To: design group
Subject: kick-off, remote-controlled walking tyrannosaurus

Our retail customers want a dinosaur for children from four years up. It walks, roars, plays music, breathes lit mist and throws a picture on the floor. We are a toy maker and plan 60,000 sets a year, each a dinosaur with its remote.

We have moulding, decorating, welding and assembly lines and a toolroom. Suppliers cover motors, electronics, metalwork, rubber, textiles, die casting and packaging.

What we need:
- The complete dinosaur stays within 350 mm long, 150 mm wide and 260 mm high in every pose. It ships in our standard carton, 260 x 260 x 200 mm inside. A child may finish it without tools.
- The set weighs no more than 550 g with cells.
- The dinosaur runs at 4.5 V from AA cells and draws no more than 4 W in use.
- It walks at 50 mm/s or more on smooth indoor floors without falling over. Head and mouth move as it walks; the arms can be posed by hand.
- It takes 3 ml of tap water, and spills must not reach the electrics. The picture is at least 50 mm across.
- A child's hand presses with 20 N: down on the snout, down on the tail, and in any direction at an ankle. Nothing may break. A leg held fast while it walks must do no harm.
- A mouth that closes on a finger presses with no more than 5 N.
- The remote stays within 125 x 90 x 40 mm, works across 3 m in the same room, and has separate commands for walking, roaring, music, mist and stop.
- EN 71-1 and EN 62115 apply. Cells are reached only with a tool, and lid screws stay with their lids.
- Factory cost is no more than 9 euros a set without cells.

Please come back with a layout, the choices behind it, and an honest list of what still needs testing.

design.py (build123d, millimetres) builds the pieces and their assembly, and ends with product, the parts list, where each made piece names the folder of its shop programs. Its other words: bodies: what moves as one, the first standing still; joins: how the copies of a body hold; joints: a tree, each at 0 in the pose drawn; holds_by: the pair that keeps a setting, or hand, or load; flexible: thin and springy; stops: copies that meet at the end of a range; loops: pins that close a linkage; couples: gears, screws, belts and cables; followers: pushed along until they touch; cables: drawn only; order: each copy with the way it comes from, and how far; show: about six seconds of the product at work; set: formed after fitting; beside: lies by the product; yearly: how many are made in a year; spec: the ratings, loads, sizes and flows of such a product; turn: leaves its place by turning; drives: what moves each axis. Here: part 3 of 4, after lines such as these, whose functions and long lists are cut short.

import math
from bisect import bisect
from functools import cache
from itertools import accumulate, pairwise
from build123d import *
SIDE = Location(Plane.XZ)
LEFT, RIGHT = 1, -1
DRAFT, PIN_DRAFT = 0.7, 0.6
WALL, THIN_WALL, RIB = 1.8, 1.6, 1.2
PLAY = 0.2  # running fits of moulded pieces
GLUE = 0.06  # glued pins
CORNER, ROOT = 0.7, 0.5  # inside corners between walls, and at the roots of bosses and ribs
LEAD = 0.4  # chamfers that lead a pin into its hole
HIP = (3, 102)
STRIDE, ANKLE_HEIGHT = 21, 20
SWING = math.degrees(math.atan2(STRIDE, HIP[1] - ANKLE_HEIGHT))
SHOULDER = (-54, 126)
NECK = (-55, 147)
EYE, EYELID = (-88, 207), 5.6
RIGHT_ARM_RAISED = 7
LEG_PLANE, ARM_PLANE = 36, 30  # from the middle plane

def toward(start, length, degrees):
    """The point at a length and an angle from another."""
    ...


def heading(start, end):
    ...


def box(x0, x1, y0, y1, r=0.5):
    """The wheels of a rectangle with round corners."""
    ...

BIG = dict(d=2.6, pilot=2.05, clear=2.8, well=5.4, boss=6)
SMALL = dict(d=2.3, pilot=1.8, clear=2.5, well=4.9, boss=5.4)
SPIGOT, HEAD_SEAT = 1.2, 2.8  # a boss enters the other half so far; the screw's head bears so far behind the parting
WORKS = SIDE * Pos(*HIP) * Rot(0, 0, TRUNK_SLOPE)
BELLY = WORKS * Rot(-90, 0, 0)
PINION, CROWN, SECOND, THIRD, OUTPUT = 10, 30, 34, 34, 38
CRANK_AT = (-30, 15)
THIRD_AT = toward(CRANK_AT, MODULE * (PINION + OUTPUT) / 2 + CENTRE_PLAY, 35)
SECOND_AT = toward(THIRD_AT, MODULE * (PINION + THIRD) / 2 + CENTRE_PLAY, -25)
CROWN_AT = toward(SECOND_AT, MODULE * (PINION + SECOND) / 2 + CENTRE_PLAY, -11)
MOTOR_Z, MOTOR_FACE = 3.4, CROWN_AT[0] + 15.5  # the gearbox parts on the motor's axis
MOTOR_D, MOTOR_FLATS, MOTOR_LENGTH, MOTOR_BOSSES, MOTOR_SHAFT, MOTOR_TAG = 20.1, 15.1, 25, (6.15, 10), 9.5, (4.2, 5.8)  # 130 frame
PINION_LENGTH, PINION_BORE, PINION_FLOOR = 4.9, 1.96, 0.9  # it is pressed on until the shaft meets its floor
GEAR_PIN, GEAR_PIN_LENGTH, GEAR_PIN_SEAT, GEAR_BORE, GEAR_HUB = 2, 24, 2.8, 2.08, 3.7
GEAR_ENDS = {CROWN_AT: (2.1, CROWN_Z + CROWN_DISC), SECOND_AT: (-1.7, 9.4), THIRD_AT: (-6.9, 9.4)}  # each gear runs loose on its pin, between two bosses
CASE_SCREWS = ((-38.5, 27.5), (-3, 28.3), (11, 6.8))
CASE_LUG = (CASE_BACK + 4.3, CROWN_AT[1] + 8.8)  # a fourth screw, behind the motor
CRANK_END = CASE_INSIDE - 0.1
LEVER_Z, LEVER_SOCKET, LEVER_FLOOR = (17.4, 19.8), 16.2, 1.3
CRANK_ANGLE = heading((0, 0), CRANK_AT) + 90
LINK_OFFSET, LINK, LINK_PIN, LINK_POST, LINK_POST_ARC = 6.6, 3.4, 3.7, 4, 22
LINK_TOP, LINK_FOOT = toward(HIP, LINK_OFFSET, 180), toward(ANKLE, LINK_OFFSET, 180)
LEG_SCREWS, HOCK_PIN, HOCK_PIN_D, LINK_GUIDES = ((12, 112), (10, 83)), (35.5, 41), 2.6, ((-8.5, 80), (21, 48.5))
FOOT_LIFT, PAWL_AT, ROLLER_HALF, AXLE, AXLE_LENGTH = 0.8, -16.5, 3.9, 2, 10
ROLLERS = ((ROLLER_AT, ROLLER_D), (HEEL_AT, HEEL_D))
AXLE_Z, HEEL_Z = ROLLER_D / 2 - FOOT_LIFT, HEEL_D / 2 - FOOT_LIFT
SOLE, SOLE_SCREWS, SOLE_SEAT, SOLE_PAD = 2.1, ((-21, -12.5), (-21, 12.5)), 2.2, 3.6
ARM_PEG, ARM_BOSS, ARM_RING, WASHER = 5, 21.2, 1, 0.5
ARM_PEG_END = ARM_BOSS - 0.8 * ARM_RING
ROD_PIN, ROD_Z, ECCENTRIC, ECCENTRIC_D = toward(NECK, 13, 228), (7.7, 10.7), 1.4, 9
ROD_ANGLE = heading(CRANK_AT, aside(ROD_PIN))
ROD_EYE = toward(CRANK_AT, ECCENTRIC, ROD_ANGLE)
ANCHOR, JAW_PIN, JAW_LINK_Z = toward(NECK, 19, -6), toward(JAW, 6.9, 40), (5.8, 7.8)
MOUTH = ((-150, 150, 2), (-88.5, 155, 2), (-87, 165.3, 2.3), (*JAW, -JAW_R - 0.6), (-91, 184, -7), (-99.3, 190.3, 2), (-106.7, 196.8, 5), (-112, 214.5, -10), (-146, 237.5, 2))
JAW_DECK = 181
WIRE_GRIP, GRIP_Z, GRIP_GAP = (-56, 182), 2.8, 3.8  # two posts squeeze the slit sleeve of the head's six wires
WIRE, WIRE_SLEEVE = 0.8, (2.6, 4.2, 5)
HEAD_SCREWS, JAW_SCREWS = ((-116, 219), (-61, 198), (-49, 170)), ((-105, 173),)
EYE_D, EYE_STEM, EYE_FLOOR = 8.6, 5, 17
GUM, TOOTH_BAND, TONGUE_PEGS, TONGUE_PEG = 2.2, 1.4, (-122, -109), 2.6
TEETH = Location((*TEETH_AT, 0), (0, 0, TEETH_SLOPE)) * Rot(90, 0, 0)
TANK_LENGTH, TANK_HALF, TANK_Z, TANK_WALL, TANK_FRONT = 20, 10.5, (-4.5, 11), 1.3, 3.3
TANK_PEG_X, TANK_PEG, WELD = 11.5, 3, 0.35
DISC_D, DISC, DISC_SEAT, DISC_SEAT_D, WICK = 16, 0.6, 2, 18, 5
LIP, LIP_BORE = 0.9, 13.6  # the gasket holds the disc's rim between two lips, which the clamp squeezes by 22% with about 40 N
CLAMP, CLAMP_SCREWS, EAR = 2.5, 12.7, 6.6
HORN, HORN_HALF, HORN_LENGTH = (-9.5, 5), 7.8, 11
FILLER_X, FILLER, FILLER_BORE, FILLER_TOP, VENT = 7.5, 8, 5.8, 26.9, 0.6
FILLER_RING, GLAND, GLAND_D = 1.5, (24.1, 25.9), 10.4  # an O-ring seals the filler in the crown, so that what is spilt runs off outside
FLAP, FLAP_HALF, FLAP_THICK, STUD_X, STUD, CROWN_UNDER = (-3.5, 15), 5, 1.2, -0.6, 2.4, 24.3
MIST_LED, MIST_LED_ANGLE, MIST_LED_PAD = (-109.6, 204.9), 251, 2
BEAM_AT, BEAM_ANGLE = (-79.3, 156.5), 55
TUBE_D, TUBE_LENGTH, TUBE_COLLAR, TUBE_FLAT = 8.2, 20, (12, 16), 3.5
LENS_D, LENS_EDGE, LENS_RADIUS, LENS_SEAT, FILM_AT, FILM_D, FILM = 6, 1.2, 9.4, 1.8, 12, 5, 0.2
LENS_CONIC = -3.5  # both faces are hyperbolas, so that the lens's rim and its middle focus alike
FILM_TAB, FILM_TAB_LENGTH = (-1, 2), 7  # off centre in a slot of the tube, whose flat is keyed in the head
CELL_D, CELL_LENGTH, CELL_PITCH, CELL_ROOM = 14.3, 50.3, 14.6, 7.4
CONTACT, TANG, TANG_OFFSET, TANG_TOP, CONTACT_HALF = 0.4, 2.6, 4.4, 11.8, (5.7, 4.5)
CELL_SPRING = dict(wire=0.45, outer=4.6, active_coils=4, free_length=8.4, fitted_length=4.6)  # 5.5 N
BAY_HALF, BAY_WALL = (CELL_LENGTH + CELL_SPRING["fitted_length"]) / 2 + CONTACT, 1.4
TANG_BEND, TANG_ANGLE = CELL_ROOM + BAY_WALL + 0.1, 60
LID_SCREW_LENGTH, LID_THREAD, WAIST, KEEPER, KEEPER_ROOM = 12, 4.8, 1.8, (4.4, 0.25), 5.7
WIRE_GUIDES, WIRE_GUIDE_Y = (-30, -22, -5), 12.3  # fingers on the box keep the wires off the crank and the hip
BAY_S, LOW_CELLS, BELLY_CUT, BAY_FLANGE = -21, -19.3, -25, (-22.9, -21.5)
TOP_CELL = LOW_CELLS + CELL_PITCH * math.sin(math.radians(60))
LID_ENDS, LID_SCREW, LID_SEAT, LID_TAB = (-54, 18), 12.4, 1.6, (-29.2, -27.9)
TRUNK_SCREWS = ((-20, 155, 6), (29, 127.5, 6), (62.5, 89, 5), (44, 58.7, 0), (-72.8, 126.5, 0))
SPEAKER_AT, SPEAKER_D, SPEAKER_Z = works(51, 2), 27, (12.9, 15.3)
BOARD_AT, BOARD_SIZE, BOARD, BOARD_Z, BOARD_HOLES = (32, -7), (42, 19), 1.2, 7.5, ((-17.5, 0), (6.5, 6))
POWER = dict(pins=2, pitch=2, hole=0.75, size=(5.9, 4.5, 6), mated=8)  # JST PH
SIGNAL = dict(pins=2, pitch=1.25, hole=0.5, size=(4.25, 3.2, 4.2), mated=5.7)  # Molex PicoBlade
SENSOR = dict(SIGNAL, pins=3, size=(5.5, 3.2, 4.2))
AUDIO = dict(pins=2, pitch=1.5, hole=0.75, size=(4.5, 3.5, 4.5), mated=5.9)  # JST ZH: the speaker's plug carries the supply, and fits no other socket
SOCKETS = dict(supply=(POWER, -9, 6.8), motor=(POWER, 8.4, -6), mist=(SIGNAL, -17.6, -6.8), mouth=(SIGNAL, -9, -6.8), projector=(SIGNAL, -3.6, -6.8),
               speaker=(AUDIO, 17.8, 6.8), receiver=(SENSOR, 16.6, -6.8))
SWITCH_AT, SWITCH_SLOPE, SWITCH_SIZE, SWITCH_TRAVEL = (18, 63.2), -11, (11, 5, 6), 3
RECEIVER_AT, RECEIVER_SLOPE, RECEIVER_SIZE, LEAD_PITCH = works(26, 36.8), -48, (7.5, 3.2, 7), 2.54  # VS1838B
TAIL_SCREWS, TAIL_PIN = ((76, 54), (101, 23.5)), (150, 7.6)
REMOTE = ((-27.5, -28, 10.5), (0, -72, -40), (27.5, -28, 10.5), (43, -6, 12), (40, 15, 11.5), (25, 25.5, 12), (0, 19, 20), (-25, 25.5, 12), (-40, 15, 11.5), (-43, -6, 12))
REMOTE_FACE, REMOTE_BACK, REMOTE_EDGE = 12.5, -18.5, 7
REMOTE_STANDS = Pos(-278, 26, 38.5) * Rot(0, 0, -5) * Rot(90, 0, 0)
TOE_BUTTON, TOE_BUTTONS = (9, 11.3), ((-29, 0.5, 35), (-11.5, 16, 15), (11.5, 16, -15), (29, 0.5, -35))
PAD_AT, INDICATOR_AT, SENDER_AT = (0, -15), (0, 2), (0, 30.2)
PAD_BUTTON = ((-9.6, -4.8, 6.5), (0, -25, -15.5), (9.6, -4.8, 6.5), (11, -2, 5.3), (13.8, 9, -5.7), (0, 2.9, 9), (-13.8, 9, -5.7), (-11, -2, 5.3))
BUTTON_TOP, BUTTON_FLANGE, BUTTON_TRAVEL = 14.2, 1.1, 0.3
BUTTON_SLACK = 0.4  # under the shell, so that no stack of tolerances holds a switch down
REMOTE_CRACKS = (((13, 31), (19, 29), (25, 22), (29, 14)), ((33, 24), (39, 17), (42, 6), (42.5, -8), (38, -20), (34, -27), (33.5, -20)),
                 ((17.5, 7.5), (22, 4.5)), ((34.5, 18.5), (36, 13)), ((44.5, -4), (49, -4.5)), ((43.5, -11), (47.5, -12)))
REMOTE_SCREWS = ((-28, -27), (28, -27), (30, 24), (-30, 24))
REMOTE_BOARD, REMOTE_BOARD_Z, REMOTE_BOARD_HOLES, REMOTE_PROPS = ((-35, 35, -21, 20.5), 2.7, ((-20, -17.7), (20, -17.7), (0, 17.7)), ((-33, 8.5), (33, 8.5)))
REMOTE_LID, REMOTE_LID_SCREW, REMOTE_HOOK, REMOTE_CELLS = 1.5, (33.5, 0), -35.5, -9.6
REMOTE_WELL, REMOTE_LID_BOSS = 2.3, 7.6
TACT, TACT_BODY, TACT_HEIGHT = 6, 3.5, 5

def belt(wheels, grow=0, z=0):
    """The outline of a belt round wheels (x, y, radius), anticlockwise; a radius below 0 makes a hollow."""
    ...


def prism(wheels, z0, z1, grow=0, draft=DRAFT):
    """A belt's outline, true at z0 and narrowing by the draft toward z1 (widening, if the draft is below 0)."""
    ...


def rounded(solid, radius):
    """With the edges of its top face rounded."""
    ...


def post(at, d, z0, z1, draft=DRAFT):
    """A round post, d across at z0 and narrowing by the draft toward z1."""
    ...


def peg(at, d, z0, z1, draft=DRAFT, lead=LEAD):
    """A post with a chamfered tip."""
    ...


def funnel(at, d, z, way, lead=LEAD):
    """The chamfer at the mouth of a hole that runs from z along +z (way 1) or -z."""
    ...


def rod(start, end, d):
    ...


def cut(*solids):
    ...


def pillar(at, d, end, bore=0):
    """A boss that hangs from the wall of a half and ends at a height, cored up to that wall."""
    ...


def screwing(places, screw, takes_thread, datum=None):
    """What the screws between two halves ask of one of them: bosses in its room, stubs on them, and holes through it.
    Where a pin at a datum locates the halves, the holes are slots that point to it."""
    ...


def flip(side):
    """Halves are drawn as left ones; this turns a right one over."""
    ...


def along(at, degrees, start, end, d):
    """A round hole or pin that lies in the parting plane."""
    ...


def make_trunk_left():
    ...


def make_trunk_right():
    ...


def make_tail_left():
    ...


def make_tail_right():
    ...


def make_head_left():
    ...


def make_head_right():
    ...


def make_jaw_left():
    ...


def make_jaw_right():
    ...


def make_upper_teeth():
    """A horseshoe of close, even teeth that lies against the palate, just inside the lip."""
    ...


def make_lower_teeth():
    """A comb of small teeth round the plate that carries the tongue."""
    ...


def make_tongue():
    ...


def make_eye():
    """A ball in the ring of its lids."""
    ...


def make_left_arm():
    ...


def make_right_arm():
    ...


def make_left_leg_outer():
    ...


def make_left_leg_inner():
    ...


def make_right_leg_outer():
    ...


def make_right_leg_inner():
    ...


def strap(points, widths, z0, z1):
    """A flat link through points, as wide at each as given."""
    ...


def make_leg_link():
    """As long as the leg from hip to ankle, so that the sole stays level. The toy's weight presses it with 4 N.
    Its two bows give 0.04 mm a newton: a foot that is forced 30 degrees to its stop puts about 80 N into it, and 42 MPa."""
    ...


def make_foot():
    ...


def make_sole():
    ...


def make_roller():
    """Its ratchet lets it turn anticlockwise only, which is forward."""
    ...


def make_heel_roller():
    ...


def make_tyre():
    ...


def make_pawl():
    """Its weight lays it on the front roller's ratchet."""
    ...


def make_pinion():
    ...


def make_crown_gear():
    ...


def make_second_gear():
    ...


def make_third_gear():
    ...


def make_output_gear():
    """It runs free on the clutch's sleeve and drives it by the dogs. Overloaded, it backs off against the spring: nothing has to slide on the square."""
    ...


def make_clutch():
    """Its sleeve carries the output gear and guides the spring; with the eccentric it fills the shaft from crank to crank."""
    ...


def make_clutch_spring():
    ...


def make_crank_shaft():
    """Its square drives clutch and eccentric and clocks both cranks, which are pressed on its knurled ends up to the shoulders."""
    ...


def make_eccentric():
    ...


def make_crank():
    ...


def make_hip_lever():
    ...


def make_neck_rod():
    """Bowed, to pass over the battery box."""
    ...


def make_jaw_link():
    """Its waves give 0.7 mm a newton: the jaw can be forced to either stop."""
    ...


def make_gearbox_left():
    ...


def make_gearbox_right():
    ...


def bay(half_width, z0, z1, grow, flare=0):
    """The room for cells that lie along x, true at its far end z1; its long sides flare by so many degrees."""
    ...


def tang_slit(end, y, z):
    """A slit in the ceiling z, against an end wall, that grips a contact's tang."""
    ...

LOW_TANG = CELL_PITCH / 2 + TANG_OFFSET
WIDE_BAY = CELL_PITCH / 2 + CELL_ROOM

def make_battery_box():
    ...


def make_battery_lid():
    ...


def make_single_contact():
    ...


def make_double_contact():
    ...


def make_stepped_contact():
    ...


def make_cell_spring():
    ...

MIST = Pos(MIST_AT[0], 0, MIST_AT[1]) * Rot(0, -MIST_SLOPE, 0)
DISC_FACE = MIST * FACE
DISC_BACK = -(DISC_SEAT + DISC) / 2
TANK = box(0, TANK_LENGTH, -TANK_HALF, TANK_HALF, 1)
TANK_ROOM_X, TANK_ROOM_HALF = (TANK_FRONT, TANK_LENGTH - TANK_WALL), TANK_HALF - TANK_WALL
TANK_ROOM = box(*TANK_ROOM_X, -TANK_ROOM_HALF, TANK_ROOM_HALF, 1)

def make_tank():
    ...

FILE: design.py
def make_tank_lid():
    """It is welded before the disc goes in. It stands on its energy director, which the weld melts down"""
    rim, under = TANK_Z[1], TANK_Z[1] + WELD
    at = (FILLER_X, 0)
    with BuildPart() as lid:
        add(prism(TANK, under, under + TANK_WALL, -0.15, 0))
        add(prism(TANK_ROOM, under, rim, 0.85, 30) - prism(TANK_ROOM, rim, under, 0.55, 30))
        add([prism(TANK_ROOM, under, rim - 1.2, -0.05, 2), post(at, FILLER + FILLER_RING + 0.3, under + TANK_WALL, GLAND[0], 0.5), peg(at, FILLER, GLAND[0], FILLER_TOP, 0, 0.2)])
        cut(prism(box(*TANK_ROOM_X, -TANK_ROOM_HALF, TANK_ROOM_HALF, 1.7), under, rim - 2, -1.2, 0), post(at, FILLER_BORE, FILLER_TOP, rim - 1, PIN_DRAFT), funnel(at, FILLER_BORE, FILLER_TOP, -1))
    return lid.part


def flap_outline():
    return (FLAP[0] + FLAP_HALF, 0, FLAP_HALF), (FLAP[1] - FLAP_HALF, 0, FLAP_HALF)


def make_filler_plug():
    """A flap in the crown. A nail lifts it by its rear edge, and its stud keeps it on the head; a pinhole lets air in as the water is used."""
    at, neck = (FILLER_X, 0), CROWN_UNDER - FILLER_TOP - 0.1
    with BuildPart() as plug:
        add(prism(flap_outline(), 0, FLAP_THICK, draft=0))
        fillet(plug.edges().group_by(Axis.Z)[-1], 0.6)
        add([peg(at, FILLER_BORE + 0.7, 0, -4, 3, 0.5), post((STUD_X, 0), STUD + 0.1, 0, neck, 0), post((STUD_X, 0), STUD + 1.2, neck, neck - 2, 25)])
        cut(post(at, 3, -4, 0.2, 2), post(at, VENT, 0, FLAP_THICK, 0))
    return plug.part


def make_disc_gasket():
    """A ring of U section: the disc floats in it, and touches nothing hard."""
    with BuildPart() as gasket:
        add(post((0, 0), DISC_SEAT_D - 0.4, DISC_BACK - LIP, DISC_BACK + DISC + LIP, 0))
        cut(post((0, 0), DISC_D, DISC_BACK, DISC_BACK + DISC, 0))
        Hole(LIP_BORE / 2)
    return gasket.part


def horn_room():
    """It is 9 wide at the disc and spreads with the mist; its floor falls to the mouth, so that drops run out."""
    outline = lambda z, low, half: belt(box(low, HORN[1] - 1.3 + z / 80, -half, half, 2), z=z)
    return Solid.make_loft([outline(0, -6, 4.5), outline(7, -9.2, HORN_HALF - 1.4), outline(HORN_LENGTH, -11, HORN_HALF - 1.35)], ruled=True)


def lead_groove():
    return prism(box(HORN[1] - 0.2, 11, -1.1, 1.1), 0, 1.2, draft=0)


def make_disc_clamp():
    """Its horn ends flush with the throat. The disc's leads leave by a groove at the top, where no water stands."""
    throat = DISC_FACE.inverse() * SIDE * prism(MOUTH, -20, 20, 0.1, 0)
    with BuildPart() as clamp:
        add(prism(((0, -CLAMP_SCREWS, 2.4), (0.2, 0, 9.3), (0, CLAMP_SCREWS, 2.4), (-0.2, 0, 9.3)), 0, CLAMP, draft=0))
        add(prism(box(*HORN, -HORN_HALF, HORN_HALF, 1), 0, HORN_LENGTH, draft=0.5))
        cut(horn_room(), throat, lead_groove(), *(post((0, y), SMALL["clear"], 0, CLAMP, 0) for y in (-CLAMP_SCREWS, CLAMP_SCREWS)))
    return clamp.part


def make_projector_tube():
    with BuildPart() as tube:
        add(post((0, 0), TUBE_D + 2, *TUBE_COLLAR))
        add([post((0, 0), TUBE_D, TUBE_COLLAR[0], 0, PIN_DRAFT), post((0, 0), TUBE_D, TUBE_COLLAR[1], TUBE_LENGTH)])
        cut(post((0, 0), LENS_D + GLUE, 0, LENS_SEAT, 0), post((0, 0), LENS_D - 1, LENS_SEAT, FILM_AT, 4), post((0, 0), FILM_D + 0.03, FILM_AT, TUBE_LENGTH, -PIN_DRAFT))
        cut(prism(box(0, FILM_TAB_LENGTH, FILM_TAB[0] - 0.05, FILM_TAB[1] + 0.05, 0.2), FILM_AT, TUBE_LENGTH, draft=-PIN_DRAFT),
            prism(box(-TUBE_D, -TUBE_FLAT, -TUBE_D, TUBE_D), TUBE_COLLAR[1], TUBE_LENGTH, draft=-0.5))
    return tube.part


def make_lens():
    """Biconvex and aspheric, with a flat rim to sit on."""
    clear = LENS_D / 2 - 0.6
    sag = lambda r: r ** 2 / (LENS_RADIUS + math.sqrt(LENS_RADIUS ** 2 - (1 + LENS_CONIC) * r ** 2))
    crown, radii = sag(clear), [clear * k / 8 for k in range(9)]
    with BuildPart() as lens:
        with BuildSketch(Plane.XZ):
            with BuildLine():
                Polyline((clear, 0), (LENS_D / 2, 0), (LENS_D / 2, LENS_EDGE), (clear, LENS_EDGE))
                Spline(*((r, sag(r) - crown) for r in radii))
                Spline(*((r, LENS_EDGE + crown - sag(r)) for r in radii))
                Line((0, -crown), (0, LENS_EDGE + crown))
            make_face()
        revolve(axis=Axis.Z)
    return lens.part


def film_outline():
    """The picture's disc, and the tab by which it is held and glued."""
    with BuildSketch() as outline:
        Circle(FILM_D / 2)
        with Locations((FILM_TAB_LENGTH / 2, sum(FILM_TAB) / 2)):
            Rectangle(FILM_TAB_LENGTH, FILM_TAB[1] - FILM_TAB[0])
    return outline.sketch


def make_film():
    with BuildPart() as film:
        extrude(film_outline(), FILM)
    return film.part


def make_main_board():
    with BuildPart() as board:
        with BuildSketch():
            RectangleRounded(*BOARD_SIZE, 1)
            with Locations(*BOARD_HOLES):
                Circle(SMALL["clear"] / 2, mode=Mode.SUBTRACT)
            for kind, x, y in SOCKETS.values():
                with Locations((x, y)), GridLocations(kind["pitch"], 1, kind["pins"], 1):
                    Circle(kind["hole"] / 2, mode=Mode.SUBTRACT)
        extrude(amount=BOARD)
    return board.part


# ---------------------------------------------------------------- remote

REMOTE_RECESS = ((REMOTE_HOOK + 1.5, -15.5, 1.5), (29, -15.5, 1.5), (*REMOTE_LID_SCREW, 4.5), (29, 15.5, 1.5), (REMOTE_HOOK + 1.5, 15.5, 1.5))
BUTTON_SEAT = REMOTE_FACE - WALL - BUTTON_SLACK
SWITCH_Z = REMOTE_BOARD_Z + BOARD
SWITCHES = (*(button[:2] for button in TOE_BUTTONS), PAD_AT)


def remote_form(height, depth):
    """Half of the pebble, from its parting to a height, at a depth under its outside."""
    with BuildPart() as pebble:
        extrude(Face(belt(REMOTE, -depth)), abs(height) - depth, taper=1)
        fillet(pebble.edges().group_by(Axis.Z)[-1], REMOTE_EDGE - depth)
    return pebble.part


def button_body(pad, z0, z1, grow):
    if pad:
        return prism(PAD_BUTTON, z0, z1, grow, 1)
    taper = (z1 - z0) * math.tan(math.radians(1))
    return Solid.make_loft([Wire.make_ellipse(*(r + g for r in TOE_BUTTON), Plane.XY.offset(z)) for z, g in ((z0, grow), (z1, grow - taper))], ruled=True)


def remote_notches():
    return [along(SENDER_AT, 90, 1, 12, 5 + GLUE)]


def sender_rib():
    return prism(box(-4.5, 4.5, SENDER_AT[1] + 1.2, SENDER_AT[1] + 1.2 + RIB), -1, 45, draft=-0.5)


def make_remote_front():
    bosses, spigots, _ = screwing(REMOTE_SCREWS, SMALL, True)
    with BuildPart() as front:
        add(remote_form(REMOTE_FACE, 0))
        cut(remote_form(REMOTE_FACE, WALL) - [*bosses, sender_rib()])
        add(spigots)
        with Locations(*(Location((x, y, 0), (0, 0, a)) for x, y, a in TOE_BUTTONS)):
            cut(button_body(False, 9, 14, 0.25))
        cut(Pos(*PAD_AT) * button_body(True, 9, 14, 0.25), post(INDICATOR_AT, 5.2, 9, 14, 0), *remote_notches())
        for crack in REMOTE_CRACKS:
            cut(*(strap([(x * way, y) for x, y in crack], [0.8] * len(crack), REMOTE_FACE - 0.35, 14) for way in (1, -1)))
    return front.part

def remote_back_form(depth):
    """Drawn with z toward the back: the pebble less the lid's recess and the bay."""
    back, ceiling = -REMOTE_BACK, -REMOTE_CELLS - CELL_ROOM
    pit = Rot(180, 0, 0) * bay(WIDE_BAY, REMOTE_BACK - 1, -ceiling, depth * BAY_WALL / WALL)
    return remote_form(REMOTE_BACK, depth) - [prism(REMOTE_RECESS, back - REMOTE_LID - depth, back + 1, depth, 0), pit]


def hook_room():
    return prism(box(REMOTE_HOOK - 3.5, REMOTE_HOOK + 1.5, -4.2, 4.2), -REMOTE_BACK - 5, -REMOTE_BACK - WALL, draft=0)


def remote_keeper_room():
    """Takes the boss of the lid, and under it the screw's waist with its washer."""
    seat = -REMOTE_BACK - REMOTE_WELL - LID_SEAT
    return post(REMOTE_LID_SCREW, REMOTE_LID_BOSS + 2 * PLAY, seat, -REMOTE_BACK, -DRAFT) + post(REMOTE_LID_SCREW, KEEPER[0] + 0.25, seat - KEEPER_ROOM, seat, -DRAFT)


def make_remote_back():
    bosses, _, holes = screwing(REMOTE_SCREWS, SMALL, False)
    back = -REMOTE_BACK
    pilots = [post(at, SMALL["pilot"] + 0.1, -REMOTE_BOARD_Z, back - WALL - 4, PIN_DRAFT) for at in REMOTE_BOARD_HOLES]
    posts = [pillar(at, 4.8, -1) for at in REMOTE_BOARD_HOLES] + [pillar(at, 3, -1) for at in REMOTE_PROPS]
    with BuildPart() as shell:
        add(remote_back_form(0))
        cut(remote_back_form(WALL) - [*bosses, *posts, sender_rib(), post(REMOTE_LID_SCREW, BIG["boss"] - 0.4, back - REMOTE_WELL - LID_SCREW_LENGTH, back, -13)])
        add([post(at, d, 0, -REMOTE_BOARD_Z) for places, d in ((REMOTE_BOARD_HOLES, 4.8), (REMOTE_PROPS, 3)) for at in places])
        cut(*holes, *pilots, *remote_notches(), post(REMOTE_LID_SCREW, BIG["pilot"] - 0.05, 3, back, -PIN_DRAFT), remote_keeper_room(),
            prism(box(REMOTE_HOOK, REMOTE_HOOK + 5, -4.2, 4.2), back - 5, back, draft=0), hook_room())
        flip(RIGHT)
        cut(*(tang_slit(end, y, REMOTE_CELLS + CELL_ROOM) for end in (-1, 1) for y in (-LOW_TANG, LOW_TANG)))
    return shell.part


def make_remote_lid():
    """Drawn from its outer face."""
    with BuildPart() as lid:
        add(prism(REMOTE_RECESS, 0, REMOTE_LID, -PLAY, 0))
        add([prism(box(REMOTE_HOOK + tip, REMOTE_HOOK + 1.5, -4, 4), z, WALL + 1.3, draft=0) for tip, z in ((PLAY, REMOTE_LID), (-1.3, WALL + 0.1))])
        add(peg(REMOTE_LID_SCREW, REMOTE_LID_BOSS, REMOTE_LID, REMOTE_WELL + LID_SEAT, 0))
        cut(post(REMOTE_LID_SCREW, BIG["well"], 0, REMOTE_WELL, 0), post(REMOTE_LID_SCREW, BIG["clear"], 0, 5, 0))
    return lid.part


def button(pad):
    low = BUTTON_SEAT - BUTTON_FLANGE
    with BuildPart() as cap:
        add(button_body(pad, low, BUTTON_TOP, 0))
        fillet(cap.edges().group_by(Axis.Z)[-1], 1.3)
        add(button_body(pad, low, BUTTON_SEAT, BUTTON_FLANGE) & prism(box(-20, 20, -8 if pad else -20, 20), 0, 20, draft=0))
        cut(rounded(button_body(pad, low, BUTTON_TOP - 1.5, -1.3), CORNER))
        add(post((0, 0), 3, BUTTON_TOP - 1.5, SWITCH_Z + TACT_HEIGHT))
    return cap.part


def make_toe_button():
    return button(False)


def make_pad_button():
    return button(True)


def make_remote_board():
    with BuildPart() as board:
        add(prism(box(*REMOTE_BOARD, 3), 0, BOARD, draft=0))
        with Locations(*REMOTE_BOARD_HOLES):
            Hole(SMALL["clear"] / 2)
        with Locations(INDICATOR_AT), GridLocations(2.54, 1, 2, 1):
            Hole(0.45)
    return board.part


# ---------------------------------------------------------------- bought parts


@cache
def screw(d, length):
    """Pan head, for plastics."""
    with BuildPart() as part:
        with BuildSketch(Plane.XZ):
            Polygon((0, -length), (0.1 * d, -length), (d / 2, 0.8 * d - length), (d / 2, 0), (0.95 * d, 0), (0.95 * d, 0.48 * d), (0.63 * d, 0.83 * d), (0, 0.83 * d), align=None)
        revolve(axis=Axis.Z)
    return part.part


@cache
def dowel(length):
    with BuildPart() as pin:
        Cylinder(GEAR_PIN / 2, length, align=(Align.CENTER, Align.CENTER, Align.MIN))
        chamfer(pin.edges().filter_by(GeomType.CIRCLE), 0.2)
    return pin.part


def make_lid_screw():
    with BuildPart() as captive:
        add(screw(BIG["d"], LID_SCREW_LENGTH))
        cut(post((0, 0), BIG["d"] + 1, 0, LID_THREAD - LID_SCREW_LENGTH, 0) - post((0, 0), WAIST, 0, -LID_SCREW_LENGTH, 0))
    return captive.part


def make_washer():
    with BuildPart() as washer:
        Cylinder(3.5, WASHER, align=(Align.CENTER, Align.CENTER, Align.MIN))
        Hole(1.6)
    return washer.part


def o_ring(bore, cord):
    with BuildPart() as ring:
        Torus((bore + cord) / 2, cord / 2)
    return ring.part


def make_friction_ring():
    return o_ring(ARM_PEG, ARM_RING)


def make_filler_ring():
    return o_ring(FILLER, FILLER_RING)


def make_screw_keeper():
    """Its three teeth spring over the thread and close behind it."""
    with BuildPart() as washer:
        with BuildSketch():
            Circle(KEEPER[0] / 2)
            Circle(WAIST / 2 - 0.1, mode=Mode.SUBTRACT)
            with PolarLocations(1.1, 3):
                Rectangle(1, 0.4, mode=Mode.SUBTRACT)
        extrude(amount=KEEPER[1])
    return washer.part


def make_wire_sleeve():
    bore, outside, length = WIRE_SLEEVE
    with BuildPart() as tube:
        Cylinder(outside / 2, length)
        Hole(bore / 2)
        Box(outside, 0.2, length, align=(Align.MIN, Align.CENTER, Align.CENTER), mode=Mode.SUBTRACT)
    return tube.part


def plug_room(kind, grow, top):
    """A plug's outline, with the rib that keys it."""
    length, width, _ = kind["size"]
    x, y = length / 2 - 0.5 + grow, width / 2 - 0.5 + grow
    return prism(box(-x, x, -y, y, 0.2), 1.2, top, draft=0) + prism(box(-0.6 - grow, 0.6 + grow, 0, width / 2 + grow, 0.1), 1.2, top, draft=0)


def socket(kind):
    length, width, height = kind["size"]
    with BuildPart() as housing:
        Box(length, width, height, align=(Align.CENTER, Align.CENTER, Align.MIN))
        cut(plug_room(kind, 0.02, height))
        with GridLocations(kind["pitch"], 1, kind["pins"], 1):
            Cylinder(kind["hole"] / 2 - 0.05, BOARD + 0.7, align=(Align.CENTER, Align.CENTER, Align.MAX))
    return housing.part


def plug(kind):
    length, width, height = kind["size"]
    with BuildPart() as housing:
        add([plug_room(kind, 0, height), prism(box(-length / 2, length / 2, 0.4 - width / 2, width / 2, 0.2), height, kind["mated"], draft=0)])
    return housing.part


def make_motor():
    with BuildPart() as motor:
        with BuildSketch():
            Circle(MOTOR_D / 2)
            Rectangle(MOTOR_D, MOTOR_FLATS, mode=Mode.INTERSECT)
        extrude(amount=-MOTOR_LENGTH)
        chamfer(motor.edges().group_by(Axis.Z)[0], LEAD)
        add([post((0, 0), MOTOR_BOSSES[0], 0, 1.6, 0), post((0, 0), MOTOR_BOSSES[1], -MOTOR_LENGTH, -MOTOR_LENGTH - 2, 0)])
        with Locations(*((way * MOTOR_TAG[0], MOTOR_TAG[1], -MOTOR_LENGTH) for way in (1, -1))):
            Box(1.5, 0.3, 3, align=(Align.CENTER, Align.CENTER, Align.MAX))
        cut(post((0, 0), GEAR_PIN + 0.06, 2, -MOTOR_LENGTH, 0))
    return motor.part


def make_motor_shaft():
    with BuildPart() as shaft:
        add(post((0, 0), GEAR_PIN, 0.1 - MOTOR_LENGTH, MOTOR_SHAFT, 0))
    return shaft.part


def make_cell():
    with BuildPart() as cell:
        add(post((0, 0), CELL_D, 0, CELL_LENGTH - 1.2, 0))
        chamfer(cell.edges().filter_by(GeomType.CIRCLE), 0.45)
        add(post((0, 0), 5.1, CELL_LENGTH - 1.2, CELL_LENGTH, 0))
    return cell.part


@cache
def led(d):
    with BuildPart() as lamp:
        add(post((0, 0), d, 1, 1.72 * d, 0))
        fillet(lamp.edges().group_by(Axis.Z)[-1], d / 2 - 0.1)
        add([post((0, 0), d + 0.8, 0, 1, 0), *(post((x, 0), 0.5, 0, -3, 0) for x in (-1.27, 1.27))])
    return lamp.part


def make_speaker():
    with BuildPart() as speaker:
        add(post((0, 0), SPEAKER_D, *SPEAKER_Z, 0))
        add(post((0, 0), 13, SPEAKER_Z[0], SPEAKER_Z[0] - 3.5, 0))
        cut(post((0, 0), SPEAKER_D - 3, SPEAKER_Z[1], SPEAKER_Z[1] - 1.4, 78))
    return speaker.part


def make_switch():
    """Its knob points to -y."""
    length, high, wide = SWITCH_SIZE
    with BuildPart() as switch:
        add(prism(box(-length / 2, length / 2, 0, high, 1.4), -wide / 2, wide / 2, draft=0))
        add([rod((x, high, 0), (x, high + 3, 0), 0.8) for x in (-3, 0, 3)])
        cut(Solid.make_box(3 + SWITCH_TRAVEL, 2.1, 3.1, Plane((-1.5 - SWITCH_TRAVEL / 2, 0, -1.55))))
    return switch.part


def make_switch_knob():
    with BuildPart() as knob:
        add(Solid.make_box(3, 6.8, 3, Plane((-1.5 - SWITCH_TRAVEL / 2, -4.8, -1.5))))
    return knob.part


def make_receiver():
    length, high, wide = RECEIVER_SIZE
    with BuildPart() as receiver:
        add(prism(box(-length / 2, length / 2, -high, 0), -wide / 2, wide / 2, draft=0))
        add([Solid.make_sphere(2), *(rod((0, -high / 2, z), (7, -high / 2, z), 0.5) for z in (-LEAD_PITCH, 0, LEAD_PITCH))])
    return receiver.part


def make_mist_disc():
    with BuildPart() as disc:
        add(post((0, 0), DISC_D, DISC_BACK, DISC_BACK + DISC, 0))
        cut(post((0, 0), 8, DISC_BACK + 0.2, 0, 0))
    return disc.part


def make_wick():
    """It lies on the tank's floor, and the back wall presses it against the disc. It draws out once the clamp is off."""
    with BuildPart() as wick:
        add(post((0, 0), WICK + 0.1, DISC_BACK + 0.15, -TANK_ROOM_X[1], 0))
    return wick.part


def make_tact_switch():
    with BuildPart() as switch:
        Box(TACT, TACT, TACT_BODY, align=(Align.CENTER, Align.CENTER, Align.MIN))
        cut(post((0, 0), 3.6, TACT_BODY, 1.5, 0))
    return switch.part


def make_tact_plunger():
    with BuildPart() as plunger:
        add(post((0, 0), 3.5, 1.5 + BUTTON_TRAVEL, TACT_HEIGHT, 0))
    return plunger.part


# ---------------------------------------------------------------- places

OVER = Rot(180, 0, 0)


def about(at, degrees):
    return Pos(*at) * Rot(0, 0, degrees) * Pos(-at[0], -at[1])


def aimed(at, degrees):
    """On the middle plane, with z along a direction in side view."""
    return SIDE * Pos(*at) * Rot(0, 0, degrees) * Rot(0, 90, 0)


def meshed(pinion_at, wheel_at, wheel_turn, teeth):
    """How a pinion stands, whose teeth lie in its wheel's gaps."""
    way = heading(pinion_at, wheel_at)
    return way - (wheel_turn - way - 180 - 180 / teeth) * teeth / PINION


def cell_seat(way, y, z):
    """On the contact behind a cell, with z toward its plus pole."""
    return Pos(way * (CONTACT - BAY_HALF), y, z) * Rot(0, 90 * way, 0)


def contact_seat(end, y, z, turned_round=False):
    return Pos(end * (BAY_HALF - CONTACT / 2), y, z) * Rot(0, 0, 180 * turned_round) * Location(Plane.YZ) * Pos(0, 0, -CONTACT / 2)


BACK = -2 * SWING  # from the left leg to the right one
LEGS = SIDE * Pos(0, 0, LEG_PLANE), SIDE * about(HIP, BACK) * Pos(0, 0, -LEG_PLANE)
LINKS = SIDE * Pos(0, 0, LEG_PLANE), SIDE * about(LINK_TOP, BACK) * Pos(0, 0, -LEG_PLANE)
FEET = tuple(Pos(HIP[0] + side * STRIDE, -side * LEG_PLANE, FOOT_LIFT) for side in (LEFT, RIGHT))
AXLES = tuple(foot * Pos(x, 0, d / 2 - FOOT_LIFT) * SIDE for foot in FEET for x, d in ROLLERS)
PAWLS = tuple(foot * Pos(PAWL_AT, 0, AXLE_Z) * SIDE for foot in FEET)
LINK_PINS = tuple(foot * Pos(-LINK_OFFSET, 0, ANKLE_HEIGHT - FOOT_LIFT) * SIDE for foot in FEET)
LEVERS = WORKS * Rot(0, 0, CRANK_ANGLE - 90 + SWING), WORKS * Rot(0, 0, CRANK_ANGLE - 90 - SWING) * OVER
SHOULDERS = SIDE * Pos(*SHOULDER), SIDE * Pos(*SHOULDER) * OVER
CRANK = WORKS * Pos(*CRANK_AT) * Rot(0, 0, CRANK_ANGLE)
CRANKS = CRANK, CRANK * Rot(0, 180, 0)
THIRD_TURN = meshed(THIRD_AT, CRANK_AT, CRANK_ANGLE, OUTPUT)
SECOND_TURN = meshed(SECOND_AT, THIRD_AT, THIRD_TURN, THIRD)
CROWN_TURN = meshed(CROWN_AT, SECOND_AT, SECOND_TURN, SECOND)
MOTOR = WORKS * Location(Plane((MOTOR_FACE, CROWN_AT[1], MOTOR_Z), x_dir=(0, 1, 0), z_dir=(-1, 0, 0)))
BAY = BELLY * Pos(BAY_S, 0, 0)
CELLS = (*(BAY * cell_seat(way, -way * CELL_PITCH / 2, LOW_CELLS) for way in (1, -1)), BAY * cell_seat(1, 0, TOP_CELL),
         *(REMOTE_STANDS * cell_seat(way, -way * CELL_PITCH / 2, REMOTE_CELLS) for way in (1, -1)))
PLUS, MINUS = BAY * contact_seat(1, -CELL_PITCH / 2, LOW_CELLS, True), BAY * contact_seat(-1, 0, TOP_CELL)
REMOTE_PLUS, REMOTE_MINUS = (REMOTE_STANDS * contact_seat(1, way * CELL_PITCH / 2, REMOTE_CELLS, way < 0) for way in (-1, 1))
MAIN_BOARD = WORKS * Pos(*BOARD_AT, BOARD_Z) * OVER
SOCKET_AT = {name: MAIN_BOARD * Pos(x, y, BOARD) for name, (_, x, y) in SOCKETS.items()}
SWITCH = SIDE * Pos(*SWITCH_AT) * Rot(0, 0, SWITCH_SLOPE)
RECEIVER = SIDE * Pos(*RECEIVER_AT) * Rot(0, 0, RECEIVER_SLOPE)
PROJECTOR = aimed(BEAM_AT, BEAM_ANGLE)
PROJECTOR_LAMP = PROJECTOR * Pos(0, 0, TUBE_LENGTH + 1) * OVER
MIST_LAMP = aimed(MIST_LED, MIST_LED_ANGLE) * Pos(0, 0, -MIST_LED_PAD - 1.1)
SENDER = REMOTE_STANDS * Pos(*SENDER_AT) * Rot(-90, 0, 0)
LID_BOSSES = BELLY * Pos(LID_SCREW, 0, BELLY_CUT), REMOTE_STANDS * Pos(*REMOTE_LID_SCREW, REMOTE_BACK + REMOTE_WELL + LID_SEAT)
GRIP = aimed(WIRE_GRIP, 90) * Pos(-GRIP_Z, 0, 0)
FROM_RIGHT = Pos(0, 0, -HEAD_SEAT) * OVER  # a screw between two halves

if __name__ == "__main__":
    leg_link, foot, sole, roller, tyre, pawl = make_leg_link(), make_foot(), make_sole(), make_roller(), make_tyre(), make_pawl()
    eye, crank, hip_lever, washer, friction_ring = make_eye(), make_crank(), make_hip_lever(), make_washer(), make_friction_ring()
    cell, cell_spring, single_contact, double_contact = make_cell(), make_cell_spring(), make_single_contact(), make_double_contact()
    toe_button, tact_switch, tact_plunger, screw_keeper = make_toe_button(), make_tact_switch(), make_tact_plunger(), make_screw_keeper()
    heel_roller, lid_screw = make_heel_roller(), make_lid_screw()
    power_socket, power_plug, signal_socket, signal_plug = socket(POWER), plug(POWER), socket(SIGNAL), plug(SIGNAL)
    assembly = Compound(children=[
        SIDE * make_trunk_left(),  # Trunk left-1
        SIDE * make_trunk_right(),  # Trunk right-1
        *[SIDE * Pos(*at) * FROM_RIGHT * screw(BIG["d"], 10) for at in TRUNK_SCREWS],  # Trunk screw
        SIDE * make_tail_left(),  # Tail left-1
        SIDE * make_tail_right(),  # Tail right-1
        *[SIDE * Pos(*at) * FROM_RIGHT * screw(SMALL["d"], 8) for at in TAIL_SCREWS],  # Tail screw
        SIDE * make_head_left(),  # Head left-1
        SIDE * make_head_right(),  # Head right-1
        *[SIDE * Pos(*at) * FROM_RIGHT * screw(SMALL["d"], 8) for at in HEAD_SCREWS],  # Head screw
        *[SIDE * Pos(*EYE) * turn * Pos(0, 0, EYE_FLOOR) * eye for turn in (Rot(0, 0, 0), OVER)],  # Eye
        SIDE * TEETH * make_upper_teeth(),  # Upper teeth-1
        SIDE * make_jaw_left(),  # Jaw left-1
        SIDE * make_jaw_right(),  # Jaw right-1
        *[SIDE * Pos(*at) * FROM_RIGHT * screw(SMALL["d"], 8) for at in JAW_SCREWS],  # Jaw screw
        Pos(0, 0, JAW_DECK) * make_lower_teeth(),  # Lower teeth-1
        Pos(0, 0, JAW_DECK + TOOTH_BAND) * make_tongue(),  # Tongue-1
        SIDE * Pos(*ANCHOR, JAW_LINK_Z[0]) * Rot(0, 0, heading(ANCHOR, JAW_PIN)) * make_jaw_link(),  # Jaw link-1
        WORKS * Pos(*ROD_EYE, ROD_Z[0]) * Rot(0, 0, ROD_ANGLE) * make_neck_rod(),  # Neck rod-1
        SIDE * Pos(0, 0, ARM_PLANE) * make_left_arm(),  # Left arm-1
        SIDE * about(SHOULDER, -RIGHT_ARM_RAISED) * Pos(0, 0, -ARM_PLANE) * make_right_arm(),  # Right arm-1
        *[place * Pos(0, 0, (ARM_BOSS + ARM_PEG_END) / 2) * friction_ring for place in SHOULDERS],  # Friction ring
        *[place * Pos(0, 0, ARM_PEG_END) * OVER * washer for place in SHOULDERS],  # Arm washer
        *[place * Pos(0, 0, ARM_PEG_END - WASHER) * OVER * screw(SMALL["d"], 6) for place in SHOULDERS],  # Arm screw
        LEGS[0] * make_left_leg_outer(),  # Left leg outer-1
        LEGS[0] * make_left_leg_inner(),  # Left leg inner-1
        LEGS[1] * make_right_leg_outer(),  # Right leg outer-1
        LEGS[1] * make_right_leg_inner(),  # Right leg inner-1
        *[leg * Pos(*at) * turn * FROM_RIGHT * screw(SMALL["d"], 8) for leg, turn in zip(LEGS, (Rot(0, 0, 0), OVER)) for at in LEG_SCREWS],  # Leg screw
        *[place * leg_link for place in LINKS],  # Leg link
        *[place * hip_lever for place in LEVERS],  # Hip lever
        *[place * Pos(0, 0, LEVER_SOCKET - LEVER_FLOOR) * OVER * screw(BIG["d"], 10) for place in LEVERS],  # Hip screw
        *[place * foot for place in FEET],  # Foot
        *[place * sole for place in FEET],  # Sole
        *[place * Pos(*at, SOLE_SEAT) * OVER * screw(SMALL["d"], 6) for place in FEET for at in SOLE_SCREWS],  # Sole screw
        *[place * Pos(0, 0, -6) * dowel(12) for place in LINK_PINS],  # Link pin
        *[place * roller for place in AXLES[::2]],  # Roller
        *[place * Pos(0, 0, -ROLLER_HALF) * tyre for place in AXLES[::2]],  # Tyre
        *[place * heel_roller for place in AXLES[1::2]],  # Heel roller
        *[place * Pos(0, 0, -AXLE_LENGTH / 2) * dowel(AXLE_LENGTH) for place in AXLES],  # Axle
        *[place * pawl for place in PAWLS],  # Pawl
        WORKS * Pos(0, 0, MOTOR_Z) * make_gearbox_left(),  # Gearbox left-1
        WORKS * Pos(0, 0, MOTOR_Z) * make_gearbox_right(),  # Gearbox right-1
        *[WORKS * Pos(*at, MOTOR_Z) * FROM_RIGHT * screw(SMALL["d"], 8) for at in (*CASE_SCREWS, CASE_LUG)],  # Gearbox screw
        MOTOR * make_motor(),  # Motor-1
        MOTOR * make_motor_shaft(),  # Motor shaft-1
        MOTOR * Pos(0, 0, MOTOR_SHAFT + PINION_FLOOR - PINION_LENGTH) * Rot(0, 0, 270 + (CROWN_TURN * CROWN + 180) / PINION) * make_pinion(),  # Pinion-1
        WORKS * Pos(*CROWN_AT) * Rot(0, 0, CROWN_TURN) * make_crown_gear(),  # Crown gear-1
        WORKS * Pos(*SECOND_AT) * Rot(0, 0, SECOND_TURN) * make_second_gear(),  # Second gear-1
        WORKS * Pos(*THIRD_AT) * Rot(0, 0, THIRD_TURN) * make_third_gear(),  # Third gear-1
        *[WORKS * Pos(*at, -GEAR_PIN_LENGTH / 2) * dowel(GEAR_PIN_LENGTH) for at in GEAR_ENDS],  # Gear shaft
        CRANK * make_output_gear(),  # Output gear-1
        CRANK * make_clutch(),  # Clutch-1
        CRANK * Pos(0, 0, -CRANK_END) * make_clutch_spring(),  # Clutch spring-1
        CRANK * make_eccentric(),  # Eccentric-1
        CRANK * make_crank_shaft(),  # Crank shaft-1
        *[place * crank for place in CRANKS],  # Crank
        BAY * make_battery_box(),  # Battery box-1
        BELLY * make_battery_lid(),  # Battery lid-1
        LID_BOSSES[0] * Pos(0, 0, -LID_SEAT) * OVER * lid_screw,  # Lid screw-1
        *[place * Pos(0, 0, LID_SCREW_LENGTH - LID_THREAD - LID_SEAT - KEEPER[1]) * screw_keeper for place in LID_BOSSES],  # Screw keeper
        *[place * cell_spring for place in CELLS],  # Cell spring
        *[place * Pos(0, 0, CELL_SPRING["fitted_length"]) * cell for place in CELLS],  # Cell
        PLUS * single_contact,  # Single contact-1
        MINUS * single_contact,  # Single contact-2
        BAY * contact_seat(-1, CELL_PITCH / 2, LOW_CELLS) * double_contact,  # Double contact-1
        BAY * contact_seat(1, CELL_PITCH / 2, LOW_CELLS) * make_stepped_contact(),  # Stepped contact-1
        MAIN_BOARD * make_main_board(),  # Main board-1
        *[MAIN_BOARD * Pos(*at, BOARD) * screw(SMALL["d"], 6) for at in BOARD_HOLES],  # Board screw
        *[SOCKET_AT[name] * power_socket for name in ("supply", "motor")],  # Power socket
        *[SOCKET_AT[name] * power_plug for name in ("supply", "motor")],  # Power plug
        *[SOCKET_AT[name] * signal_socket for name in ("mist", "mouth", "projector")],  # Signal socket
        *[SOCKET_AT[name] * signal_plug for name in ("mist", "mouth", "projector")],  # Signal plug
        SOCKET_AT["speaker"] * socket(AUDIO),  # Speaker socket-1
        SOCKET_AT["speaker"] * plug(AUDIO),  # Speaker plug-1
        SOCKET_AT["receiver"] * socket(SENSOR),  # Receiver socket-1
        SOCKET_AT["receiver"] * plug(SENSOR),  # Receiver plug-1
        SWITCH * make_switch(),  # Switch-1
        SWITCH * make_switch_knob(),  # Switch knob-1
        RECEIVER * make_receiver(),  # Receiver-1
        SIDE * Pos(*SPEAKER_AT) * make_speaker(),  # Speaker-1
        MIST * make_tank(),  # Tank-1
        MIST * make_tank_lid(),  # Tank lid-1
        MIST * Pos(FILLER_X, 0, sum(GLAND) / 2) * make_filler_ring(),  # Filler ring-1
        MIST * Pos(0, 0, FILLER_TOP) * make_filler_plug(),  # Filler plug-1
        DISC_FACE * make_wick(),  # Wick-1
        DISC_FACE * make_disc_gasket(),  # Disc gasket-1
        DISC_FACE * make_mist_disc(),  # Mist disc-1
        DISC_FACE * make_disc_clamp(),  # Disc clamp-1
        *[DISC_FACE * Pos(0, y, CLAMP) * screw(SMALL["d"], 8) for y in (-CLAMP_SCREWS, CLAMP_SCREWS)],  # Clamp screw
        GRIP * make_wire_sleeve(),  # Wire sleeve-1
        MIST_LAMP * led(3),  # Mouth LED-1
        PROJECTOR * make_projector_tube(),  # Projector tube-1
        PROJECTOR * Pos(0, 0, LENS_SEAT - LENS_EDGE) * make_lens(),  # Lens-1
        PROJECTOR * Pos(0, 0, FILM_AT) * make_film(),  # Film-1
        PROJECTOR_LAMP * led(5),  # Projector LED-1
        REMOTE_STANDS * make_remote_front(),  # Remote front-1
        REMOTE_STANDS * make_remote_back(),  # Remote back-1
        *[REMOTE_STANDS * Pos(*at) * FROM_RIGHT * screw(SMALL["d"], 8) for at in REMOTE_SCREWS],  # Remote screw
        REMOTE_STANDS * Pos(0, 0, REMOTE_BACK) * make_remote_lid(),  # Remote lid-1
        LID_BOSSES[1] * Pos(0, 0, -LID_SEAT) * OVER * lid_screw,  # Remote lid screw-1
        REMOTE_PLUS * single_contact,  # Single contact-3
        REMOTE_MINUS * single_contact,  # Single contact-4
        REMOTE_STANDS * contact_seat(-1, CELL_PITCH / 2, REMOTE_CELLS) * double_contact,  # Double contact-2
        REMOTE_STANDS * Pos(0, 0, REMOTE_BOARD_Z) * make_remote_board(),  # Remote board-1
        *[REMOTE_STANDS * Pos(*at, SWITCH_Z) * screw(SMALL["d"], 6) for at in REMOTE_BOARD_HOLES],  # Remote board screw
        *[REMOTE_STANDS * Pos(*at, SWITCH_Z) * tact_switch for at in SWITCHES],  # Tact switch
        *[REMOTE_STANDS * Pos(*at, SWITCH_Z) * tact_plunger for at in SWITCHES],  # Tact plunger
        *[REMOTE_STANDS * Pos(x, y) * Rot(0, 0, turn) * toe_button for x, y, turn in TOE_BUTTONS],  # Toe button
        REMOTE_STANDS * Pos(*PAD_AT) * make_pad_button(),  # Pad button-1
        REMOTE_STANDS * Pos(*INDICATOR_AT, SWITCH_Z + 1) * led(5),  # Indicator LED-1
        SENDER * led(5),  # Infrared LED-1
    ])


# ---------------------------------------------------------------- product


def spot(place, x=0, y=0, z=0):
    return [round(v, 3) for v in (place * Pos(x, y, z)).position]


def way(place, x, y, z):
    return [round(v, 5) for v in (place * Pos(x, y, z)).position - place.position]


def copies(name, *numbers):
    return [f"{name}-{n}" for n in numbers]


def hinge(name, on, at, z=0, moves=None, **more):
    """An axis across the toy, at a place in side view."""
    return {"name": name, "type": "hinge", "on": on, "moves": moves or name, "at": spot(SIDE, *at, z), "axis": TO_LEFT, **more}


def pin(first, second, at, z, **more):
    return {"between": [first, second], "at": spot(SIDE, *at, z), "axis": TO_LEFT, **more}


def put(names, direction=None, travel=60):
    names = [names] if isinstance(names, str) else names
    return {"put": names, "from": direction, "travel": travel} if direction else {"put": names}


def each(names, direction, travel=60):
    return [put(name, direction, travel) for name in names]


def lead(colour, *points, bodies=None, d=WIRE, stuff="plastic"):
    """Stranded wire, by its size over the insulation."""
    ways = [(Vector(after) - Vector(at)).normalized() + (Vector(at) - Vector(before)).normalized() if before and after else Vector(after or at) - Vector(before or at)
            for before, at, after in zip((None, *points), points, (*points[1:], None))]
    return {"d": d, "finish": f"{colour} {stuff}",
            "through": [[body, at, [round(v, 3) for v in to.normalized()]] for body, at, to in zip(bodies or ["trunk"] * len(points), points, ways)]}


def on_tang(seat):
    """Where a wire is soldered to the back of a contact's bent tang."""
    return spot(seat * Pos(TANG_OFFSET, TANG_BEND, 2 * CONTACT) * Rot(TANG_ANGLE, 0, 0), 0, 1, -2 * CONTACT)


def from_plug(name, k, rise):
    """Where a wire leaves its plug on the main board."""
    kind = SOCKETS[name][0]
    return [spot(SOCKET_AT[name], (k - (kind["pins"] - 1) / 2) * kind["pitch"], 0, kind["mated"] + z) for z in (0, rise)]


def guided(lane, k):
    """Behind the fingers of the battery box."""
    return [spot(WORKS, s, -8.3 + 0.9 * lane, -10.9 - 0.9 * k) for s in (6, WIRE_GUIDES[-1], WIRE_GUIDES[0], -42)]


def to_head(colour, row, k, lane, *rest):
    """Beside the battery box and through the neck's axis, where nodding doesn't pull at it."""
    z = -11 - 1.2 * k
    trunk = [*from_plug(row, k, 6 + lane), *guided(2 - lane, k), spot(SIDE, -46 - 1.2 * lane, 134, z + 1)]
    gripped = [spot(GRIP, (k - 0.5) * WIRE, (lane - 1) * WIRE, end * (WIRE_SLEEVE[2] / 2 + 1)) for end in (-1, 0, 1)]
    head = [spot(SIDE, NECK[0] + 1.2 - 1.2 * lane, NECK[1], z + 4), *gripped, *rest]
    return lead(colour, *trunk, *head, bodies=["trunk"] * len(trunk) + ["head"] * len(head))


def over_tank(z):
    """Under the head's rear screw, up behind the tank, and past its filler."""
    return [spot(SIDE, -59, 190, z / 6), spot(SIDE, -66, 193, z / 2), *(spot(MIST, x, -z, level) for x, level in ((22.5, 12), (17, 15.5), (FILLER_X, 16)))]


def ribbon():
    """Glued to the bay's ceiling, it lies over two cells and pulls them out."""
    top, low, r = (0, TOP_CELL), (CELL_PITCH / 2, LOW_CELLS), CELL_PITCH / 2
    path = [(-6, TOP_CELL + r), *(toward(top, r, a) for a in range(90, -61, -30)), *(toward(low, r, a) for a in range(90, -1, -30)), (CELL_PITCH, BELLY_CUT)]
    return lead("red", *(spot(BAY, 0, *at) for at in path), d=0.2, stuff="cloth")


def step(k):
    """Half a turn of the crank: one foot rolls ahead, and its pawl holds the other."""
    turns = [round(math.degrees(4 * STRIDE * count / (d / 2))) for count in ((k + 1) // 2, k // 2) for _, d in ROLLERS]
    return {"move": {"crank": 180 * k, **{f"roller {n}": turn for n, turn in enumerate(turns, 1)}}, "seconds": 0.5, "steady": True}


def foot_steps(n):
    pair = 2 * n - 1, 2 * n
    return [
        {"group": f"roller {n}", "steps": [put(f"Roller-{n}"), put(f"Tyre-{n}", TO_RIGHT, 10), put(f"Axle-{pair[0]}", TO_RIGHT, 12)]},
        {"group": f"heel {n}", "steps": [put(f"Heel roller-{n}"), put(f"Axle-{pair[1]}", TO_RIGHT, 12)]},
        {"group": f"ratchet {n}", "steps": [put(f"@roller {n}"), put(f"Pawl-{n}", [0.5, 0, 0.87], 10)]},
        {"group": f"foot {n}", "steps": [put(f"Foot-{n}"), put(f"Leg link-{n}", UP, 15), put(f"Link pin-{n}", TO_RIGHT, 20), *each([f"@ratchet {n}", f"@heel {n}", f"Sole-{n}"], DOWN, 15),
                                         put(copies("Sole screw", *pair), DOWN, 15)]},
    ]


def side_steps(n, side, out, inward):
    """A half of the trunk, with its leg and its arm."""
    low = side.lower()
    return [
        *foot_steps(n),
        {"group": f"{low} leg", "steps": [put(f"{side} leg inner-1"), *each([f"@foot {n}", f"{side} leg outer-1"], out),
                                          put(copies("Leg screw", 2 * n - 1, 2 * n), inward, 25)]},
        {"group": f"{low} side", "steps": [put(f"Trunk {low}-1"), put(f"@{low} leg", out), *each([f"Hip lever-{n}", f"Hip screw-{n}"], inward, 35),
                                           put(f"{side} arm-1", out), *each([f"Friction ring-{n}", f"Arm washer-{n}", f"Arm screw-{n}"], inward, 35)]},
        {"group": f"{low} head", "steps": [put(f"Head {low}-1"), *each([f"Eye-{n}", f"Jaw {low}-1"], out, 35)]},
    ]


TO_LEFT, TO_RIGHT, UP, DOWN, AHEAD = [0, -1, 0], [0, 1, 0], [0, 0, 1], [0, 0, -1], [-1, 0, 0]
TO_BELLY, TO_FACE, TO_BACK = way(BELLY, 0, 0, -1), way(REMOTE_STANDS, 0, 0, 1), way(REMOTE_STANDS, 0, 0, -1)
TO_CROWN, TO_MOUTH = way(MIST, 0, 0, 1), way(DISC_FACE, 0, 0, 1)
SIDES = ((1, "left", LEFT), (2, "right", RIGHT))
BUTTONS = dict(zip(("walk button", "roar button", "music button", "mist button", "stop button"), (*copies("Toe button", 1, 2, 3, 4), "Pad button-1")))
SPRUNG = {1: "Double contact-1", 2: "Stepped contact-1", 3: "Single contact-2", 4: "Double contact-2", 5: "Single contact-4"}  # the contact under each cell spring
SOCKET_COPIES = (*copies("Power socket", 1, 2), *copies("Signal socket", 1, 2, 3), "Speaker socket-1", "Receiver socket-1")
ARM_RANGE = (-88.5, 45)
HIDE, JAW_GREY, IVORY, WHITE, YELLOW, RED, GREEN = (f"{colour} plastic" for colour in ("#9a7a62", "#7d706d", "#e6dfc4", "#f2f0e8", "#e8c832", "#b8474a", "#4c9c34"))
POM = "acetal (POM)"
CONTACTS = "Single contact", "Double contact", "Stepped contact"

MADE = {
    **{name: ("ABS", HIDE) for name in ("Trunk left", "Trunk right", "Tail left", "Tail right", "Head left", "Head right", "Left leg outer", "Left leg inner",
                                        "Right leg outer", "Right leg inner", "Foot", "Sole", "Battery lid")},
    "Left arm": ("PVC", HIDE), "Right arm": ("PVC", HIDE), "Jaw left": ("ABS", JAW_GREY), "Jaw right": ("ABS", JAW_GREY),
    "Upper teeth": ("PVC", WHITE), "Lower teeth": ("PVC", WHITE), "Tongue": ("PVC", "#b85a78 plastic"), "Eye": ("ABS", "#4a3436 plastic"),
    **{name: (POM, WHITE) for name in ("Jaw link", "Neck rod", "Hip lever", "Crank", "Eccentric", "Clutch", "Roller", "Heel roller", "Pawl", "Pinion")},
    **{name: (POM, YELLOW) for name in ("Crown gear", "Second gear", "Third gear", "Output gear")}, "Leg link": (POM, "black plastic"),
    "Gearbox left": ("ABS", IVORY), "Gearbox right": ("ABS", IVORY), "Battery box": ("ABS", JAW_GREY), "Tyre": ("TPE", "black rubber"),
    "Crank shaft": ("cold-heading steel C10C", "steel"), "Clutch spring": ("spring steel", "steel"), "Cell spring": ("spring steel", "nickel"),
    **{name: ("brass C260", "nickel") for name in CONTACTS},
    **{name: ("ABS", WHITE) for name in ("Tank", "Tank lid")}, "Disc clamp": ("ABS", JAW_GREY),
    "Filler plug": ("silicone", "#8c6e5a rubber"), "Disc gasket": ("silicone", "white rubber"),
    "Projector tube": ("ABS", "black plastic"), "Lens": ("acrylic", "clear"), "Film": ("PET", "clear"),
    "Main board": ("FR4", "green plastic"), "Remote board": ("FR4", "green plastic"),
    **{name: ("ABS", RED) for name in ("Remote front", "Remote back", "Remote lid")}, "Toe button": ("ABS", GREEN), "Pad button": ("ABS", GREEN),
}
STANDARD = {
    "TAPPING 2.6x10": ("Trunk screw", "Hip screw"),
    "TAPPING 2.3x8": ("Tail screw", "Head screw", "Jaw screw", "Leg screw", "Gearbox screw", "Clamp screw", "Remote screw"),
    "TAPPING 2.3x6": ("Arm screw", "Sole screw", "Board screw", "Remote board screw"),
    "ISO7089 M3": ("Arm washer",), "ORING 5x1": ("Friction ring",), "ORING 8x1.5": ("Filler ring",), "ISO2338 2x24": ("Gear shaft",), "ISO2338 2x10": ("Axle",),
}
UNITS = {  # as sold, material, finish, grams
    "Motor": ("DC motor 130, 4.5 V 0.3 A, 8000 rpm at 0.8 mN m", "steel", "zinc steel", 16),
    "Motor shaft": ("DC motor 130, 4.5 V 0.3 A, 8000 rpm at 0.8 mN m", "steel", "steel", 0.8),
    **{f"{name} {part}": (f"{sold}, socket with its plug", "PA6", "white plastic", grams) for part in ("socket", "plug") for name, sold, grams in (
        ("Power", "connector JST PH, 2 pins, 2 A", 0.12), ("Signal", "connector Molex PicoBlade, 2 pins, 1 A", 0.05),
        ("Speaker", "connector JST ZH, 2 pins, 1 A", 0.06), ("Receiver", "connector Molex PicoBlade, 3 pins, 1 A", 0.06))},
    "Link pin": ("grooved pin ISO 8745, 2 x 12", "steel", "steel", 0.3), "Wire sleeve": ("slit silicone sleeve 2.6 x 4.2, 5 long", "silicone", "black rubber", 0.05),
    "Switch": ("slide switch 11 x 6 x 5 without ears, 1.5 A", "steel", "zinc steel", 0.9), "Switch knob": ("slide switch 11 x 6 x 5 without ears, 1.5 A", "PA6", "black plastic", 0.1),
    "Tact switch": ("tact switch 6 x 6 x 5, 50 mA", "PA6", "black plastic", 0.2), "Tact plunger": ("tact switch 6 x 6 x 5, 50 mA", "PA6", "black plastic", 0.05),
    "Receiver": ("infrared receiver VS1838B, 38 kHz", "epoxy", "black plastic", 0.4), "Speaker": ("speaker 27 mm, 8 ohm 0.5 W", "steel", "black plastic", 5),
    "Mist disc": ("piezo mist disc 16 mm, 110 kHz 1.5 W", "stainless steel 304", "steel", 0.6),
    "Wick": ("cotton wick 5 mm", "felt", "white felt", 0.1),
    "Mouth LED": ("LED 3 mm blue, 3 V 20 mA", "epoxy", "#5a6cff plastic", 0.15), "Projector LED": ("LED 5 mm white, 3 V 20 mA", "epoxy", "clear", 0.3),
    "Indicator LED": ("LED 5 mm red, 2 V 5 mA", "epoxy", "#c8504e plastic", 0.3), "Infrared LED": ("LED 5 mm infrared 940 nm, 1.3 V 50 mA", "epoxy", "clear", 0.3),
}

product = {
    "name": "Remote-controlled walking tyrannosaurus with mist and projector",
    "yearly": 60000,
    "pieces": {
        **{name: {"folder": name.lower().replace(" ", "_"), "material": material, "finish": finish, **({"set": True} if name in CONTACTS else {})}
           for name, (material, finish) in MADE.items()},
        **{name: {"bought": size} for size, names in STANDARD.items() for name in names},
        "Cell": {"bought": "CELL AA", "grams": 23},
        **{name: {"bought": "captive tapping screw 2.6 x 12, waisted", "material": "steel", "finish": "zinc steel", "grams": 0.45,
                  "threads": [{"male": True, "d": BIG["d"], "pitch": -1, "from": [0, 0, LID_THREAD - LID_SCREW_LENGTH], "to": [0, 0, -LID_SCREW_LENGTH]}]} for name in ("Lid screw", "Remote lid screw")},
        "Screw keeper": {"bought": "toothed retaining washer for captive screws 2.6", "material": "spring steel", "finish": "blackened steel", "grams": 0.02, "flexible": True},
        **{name: dict(zip(("bought", "material", "finish", "grams"), unit)) for name, unit in UNITS.items()},
    },
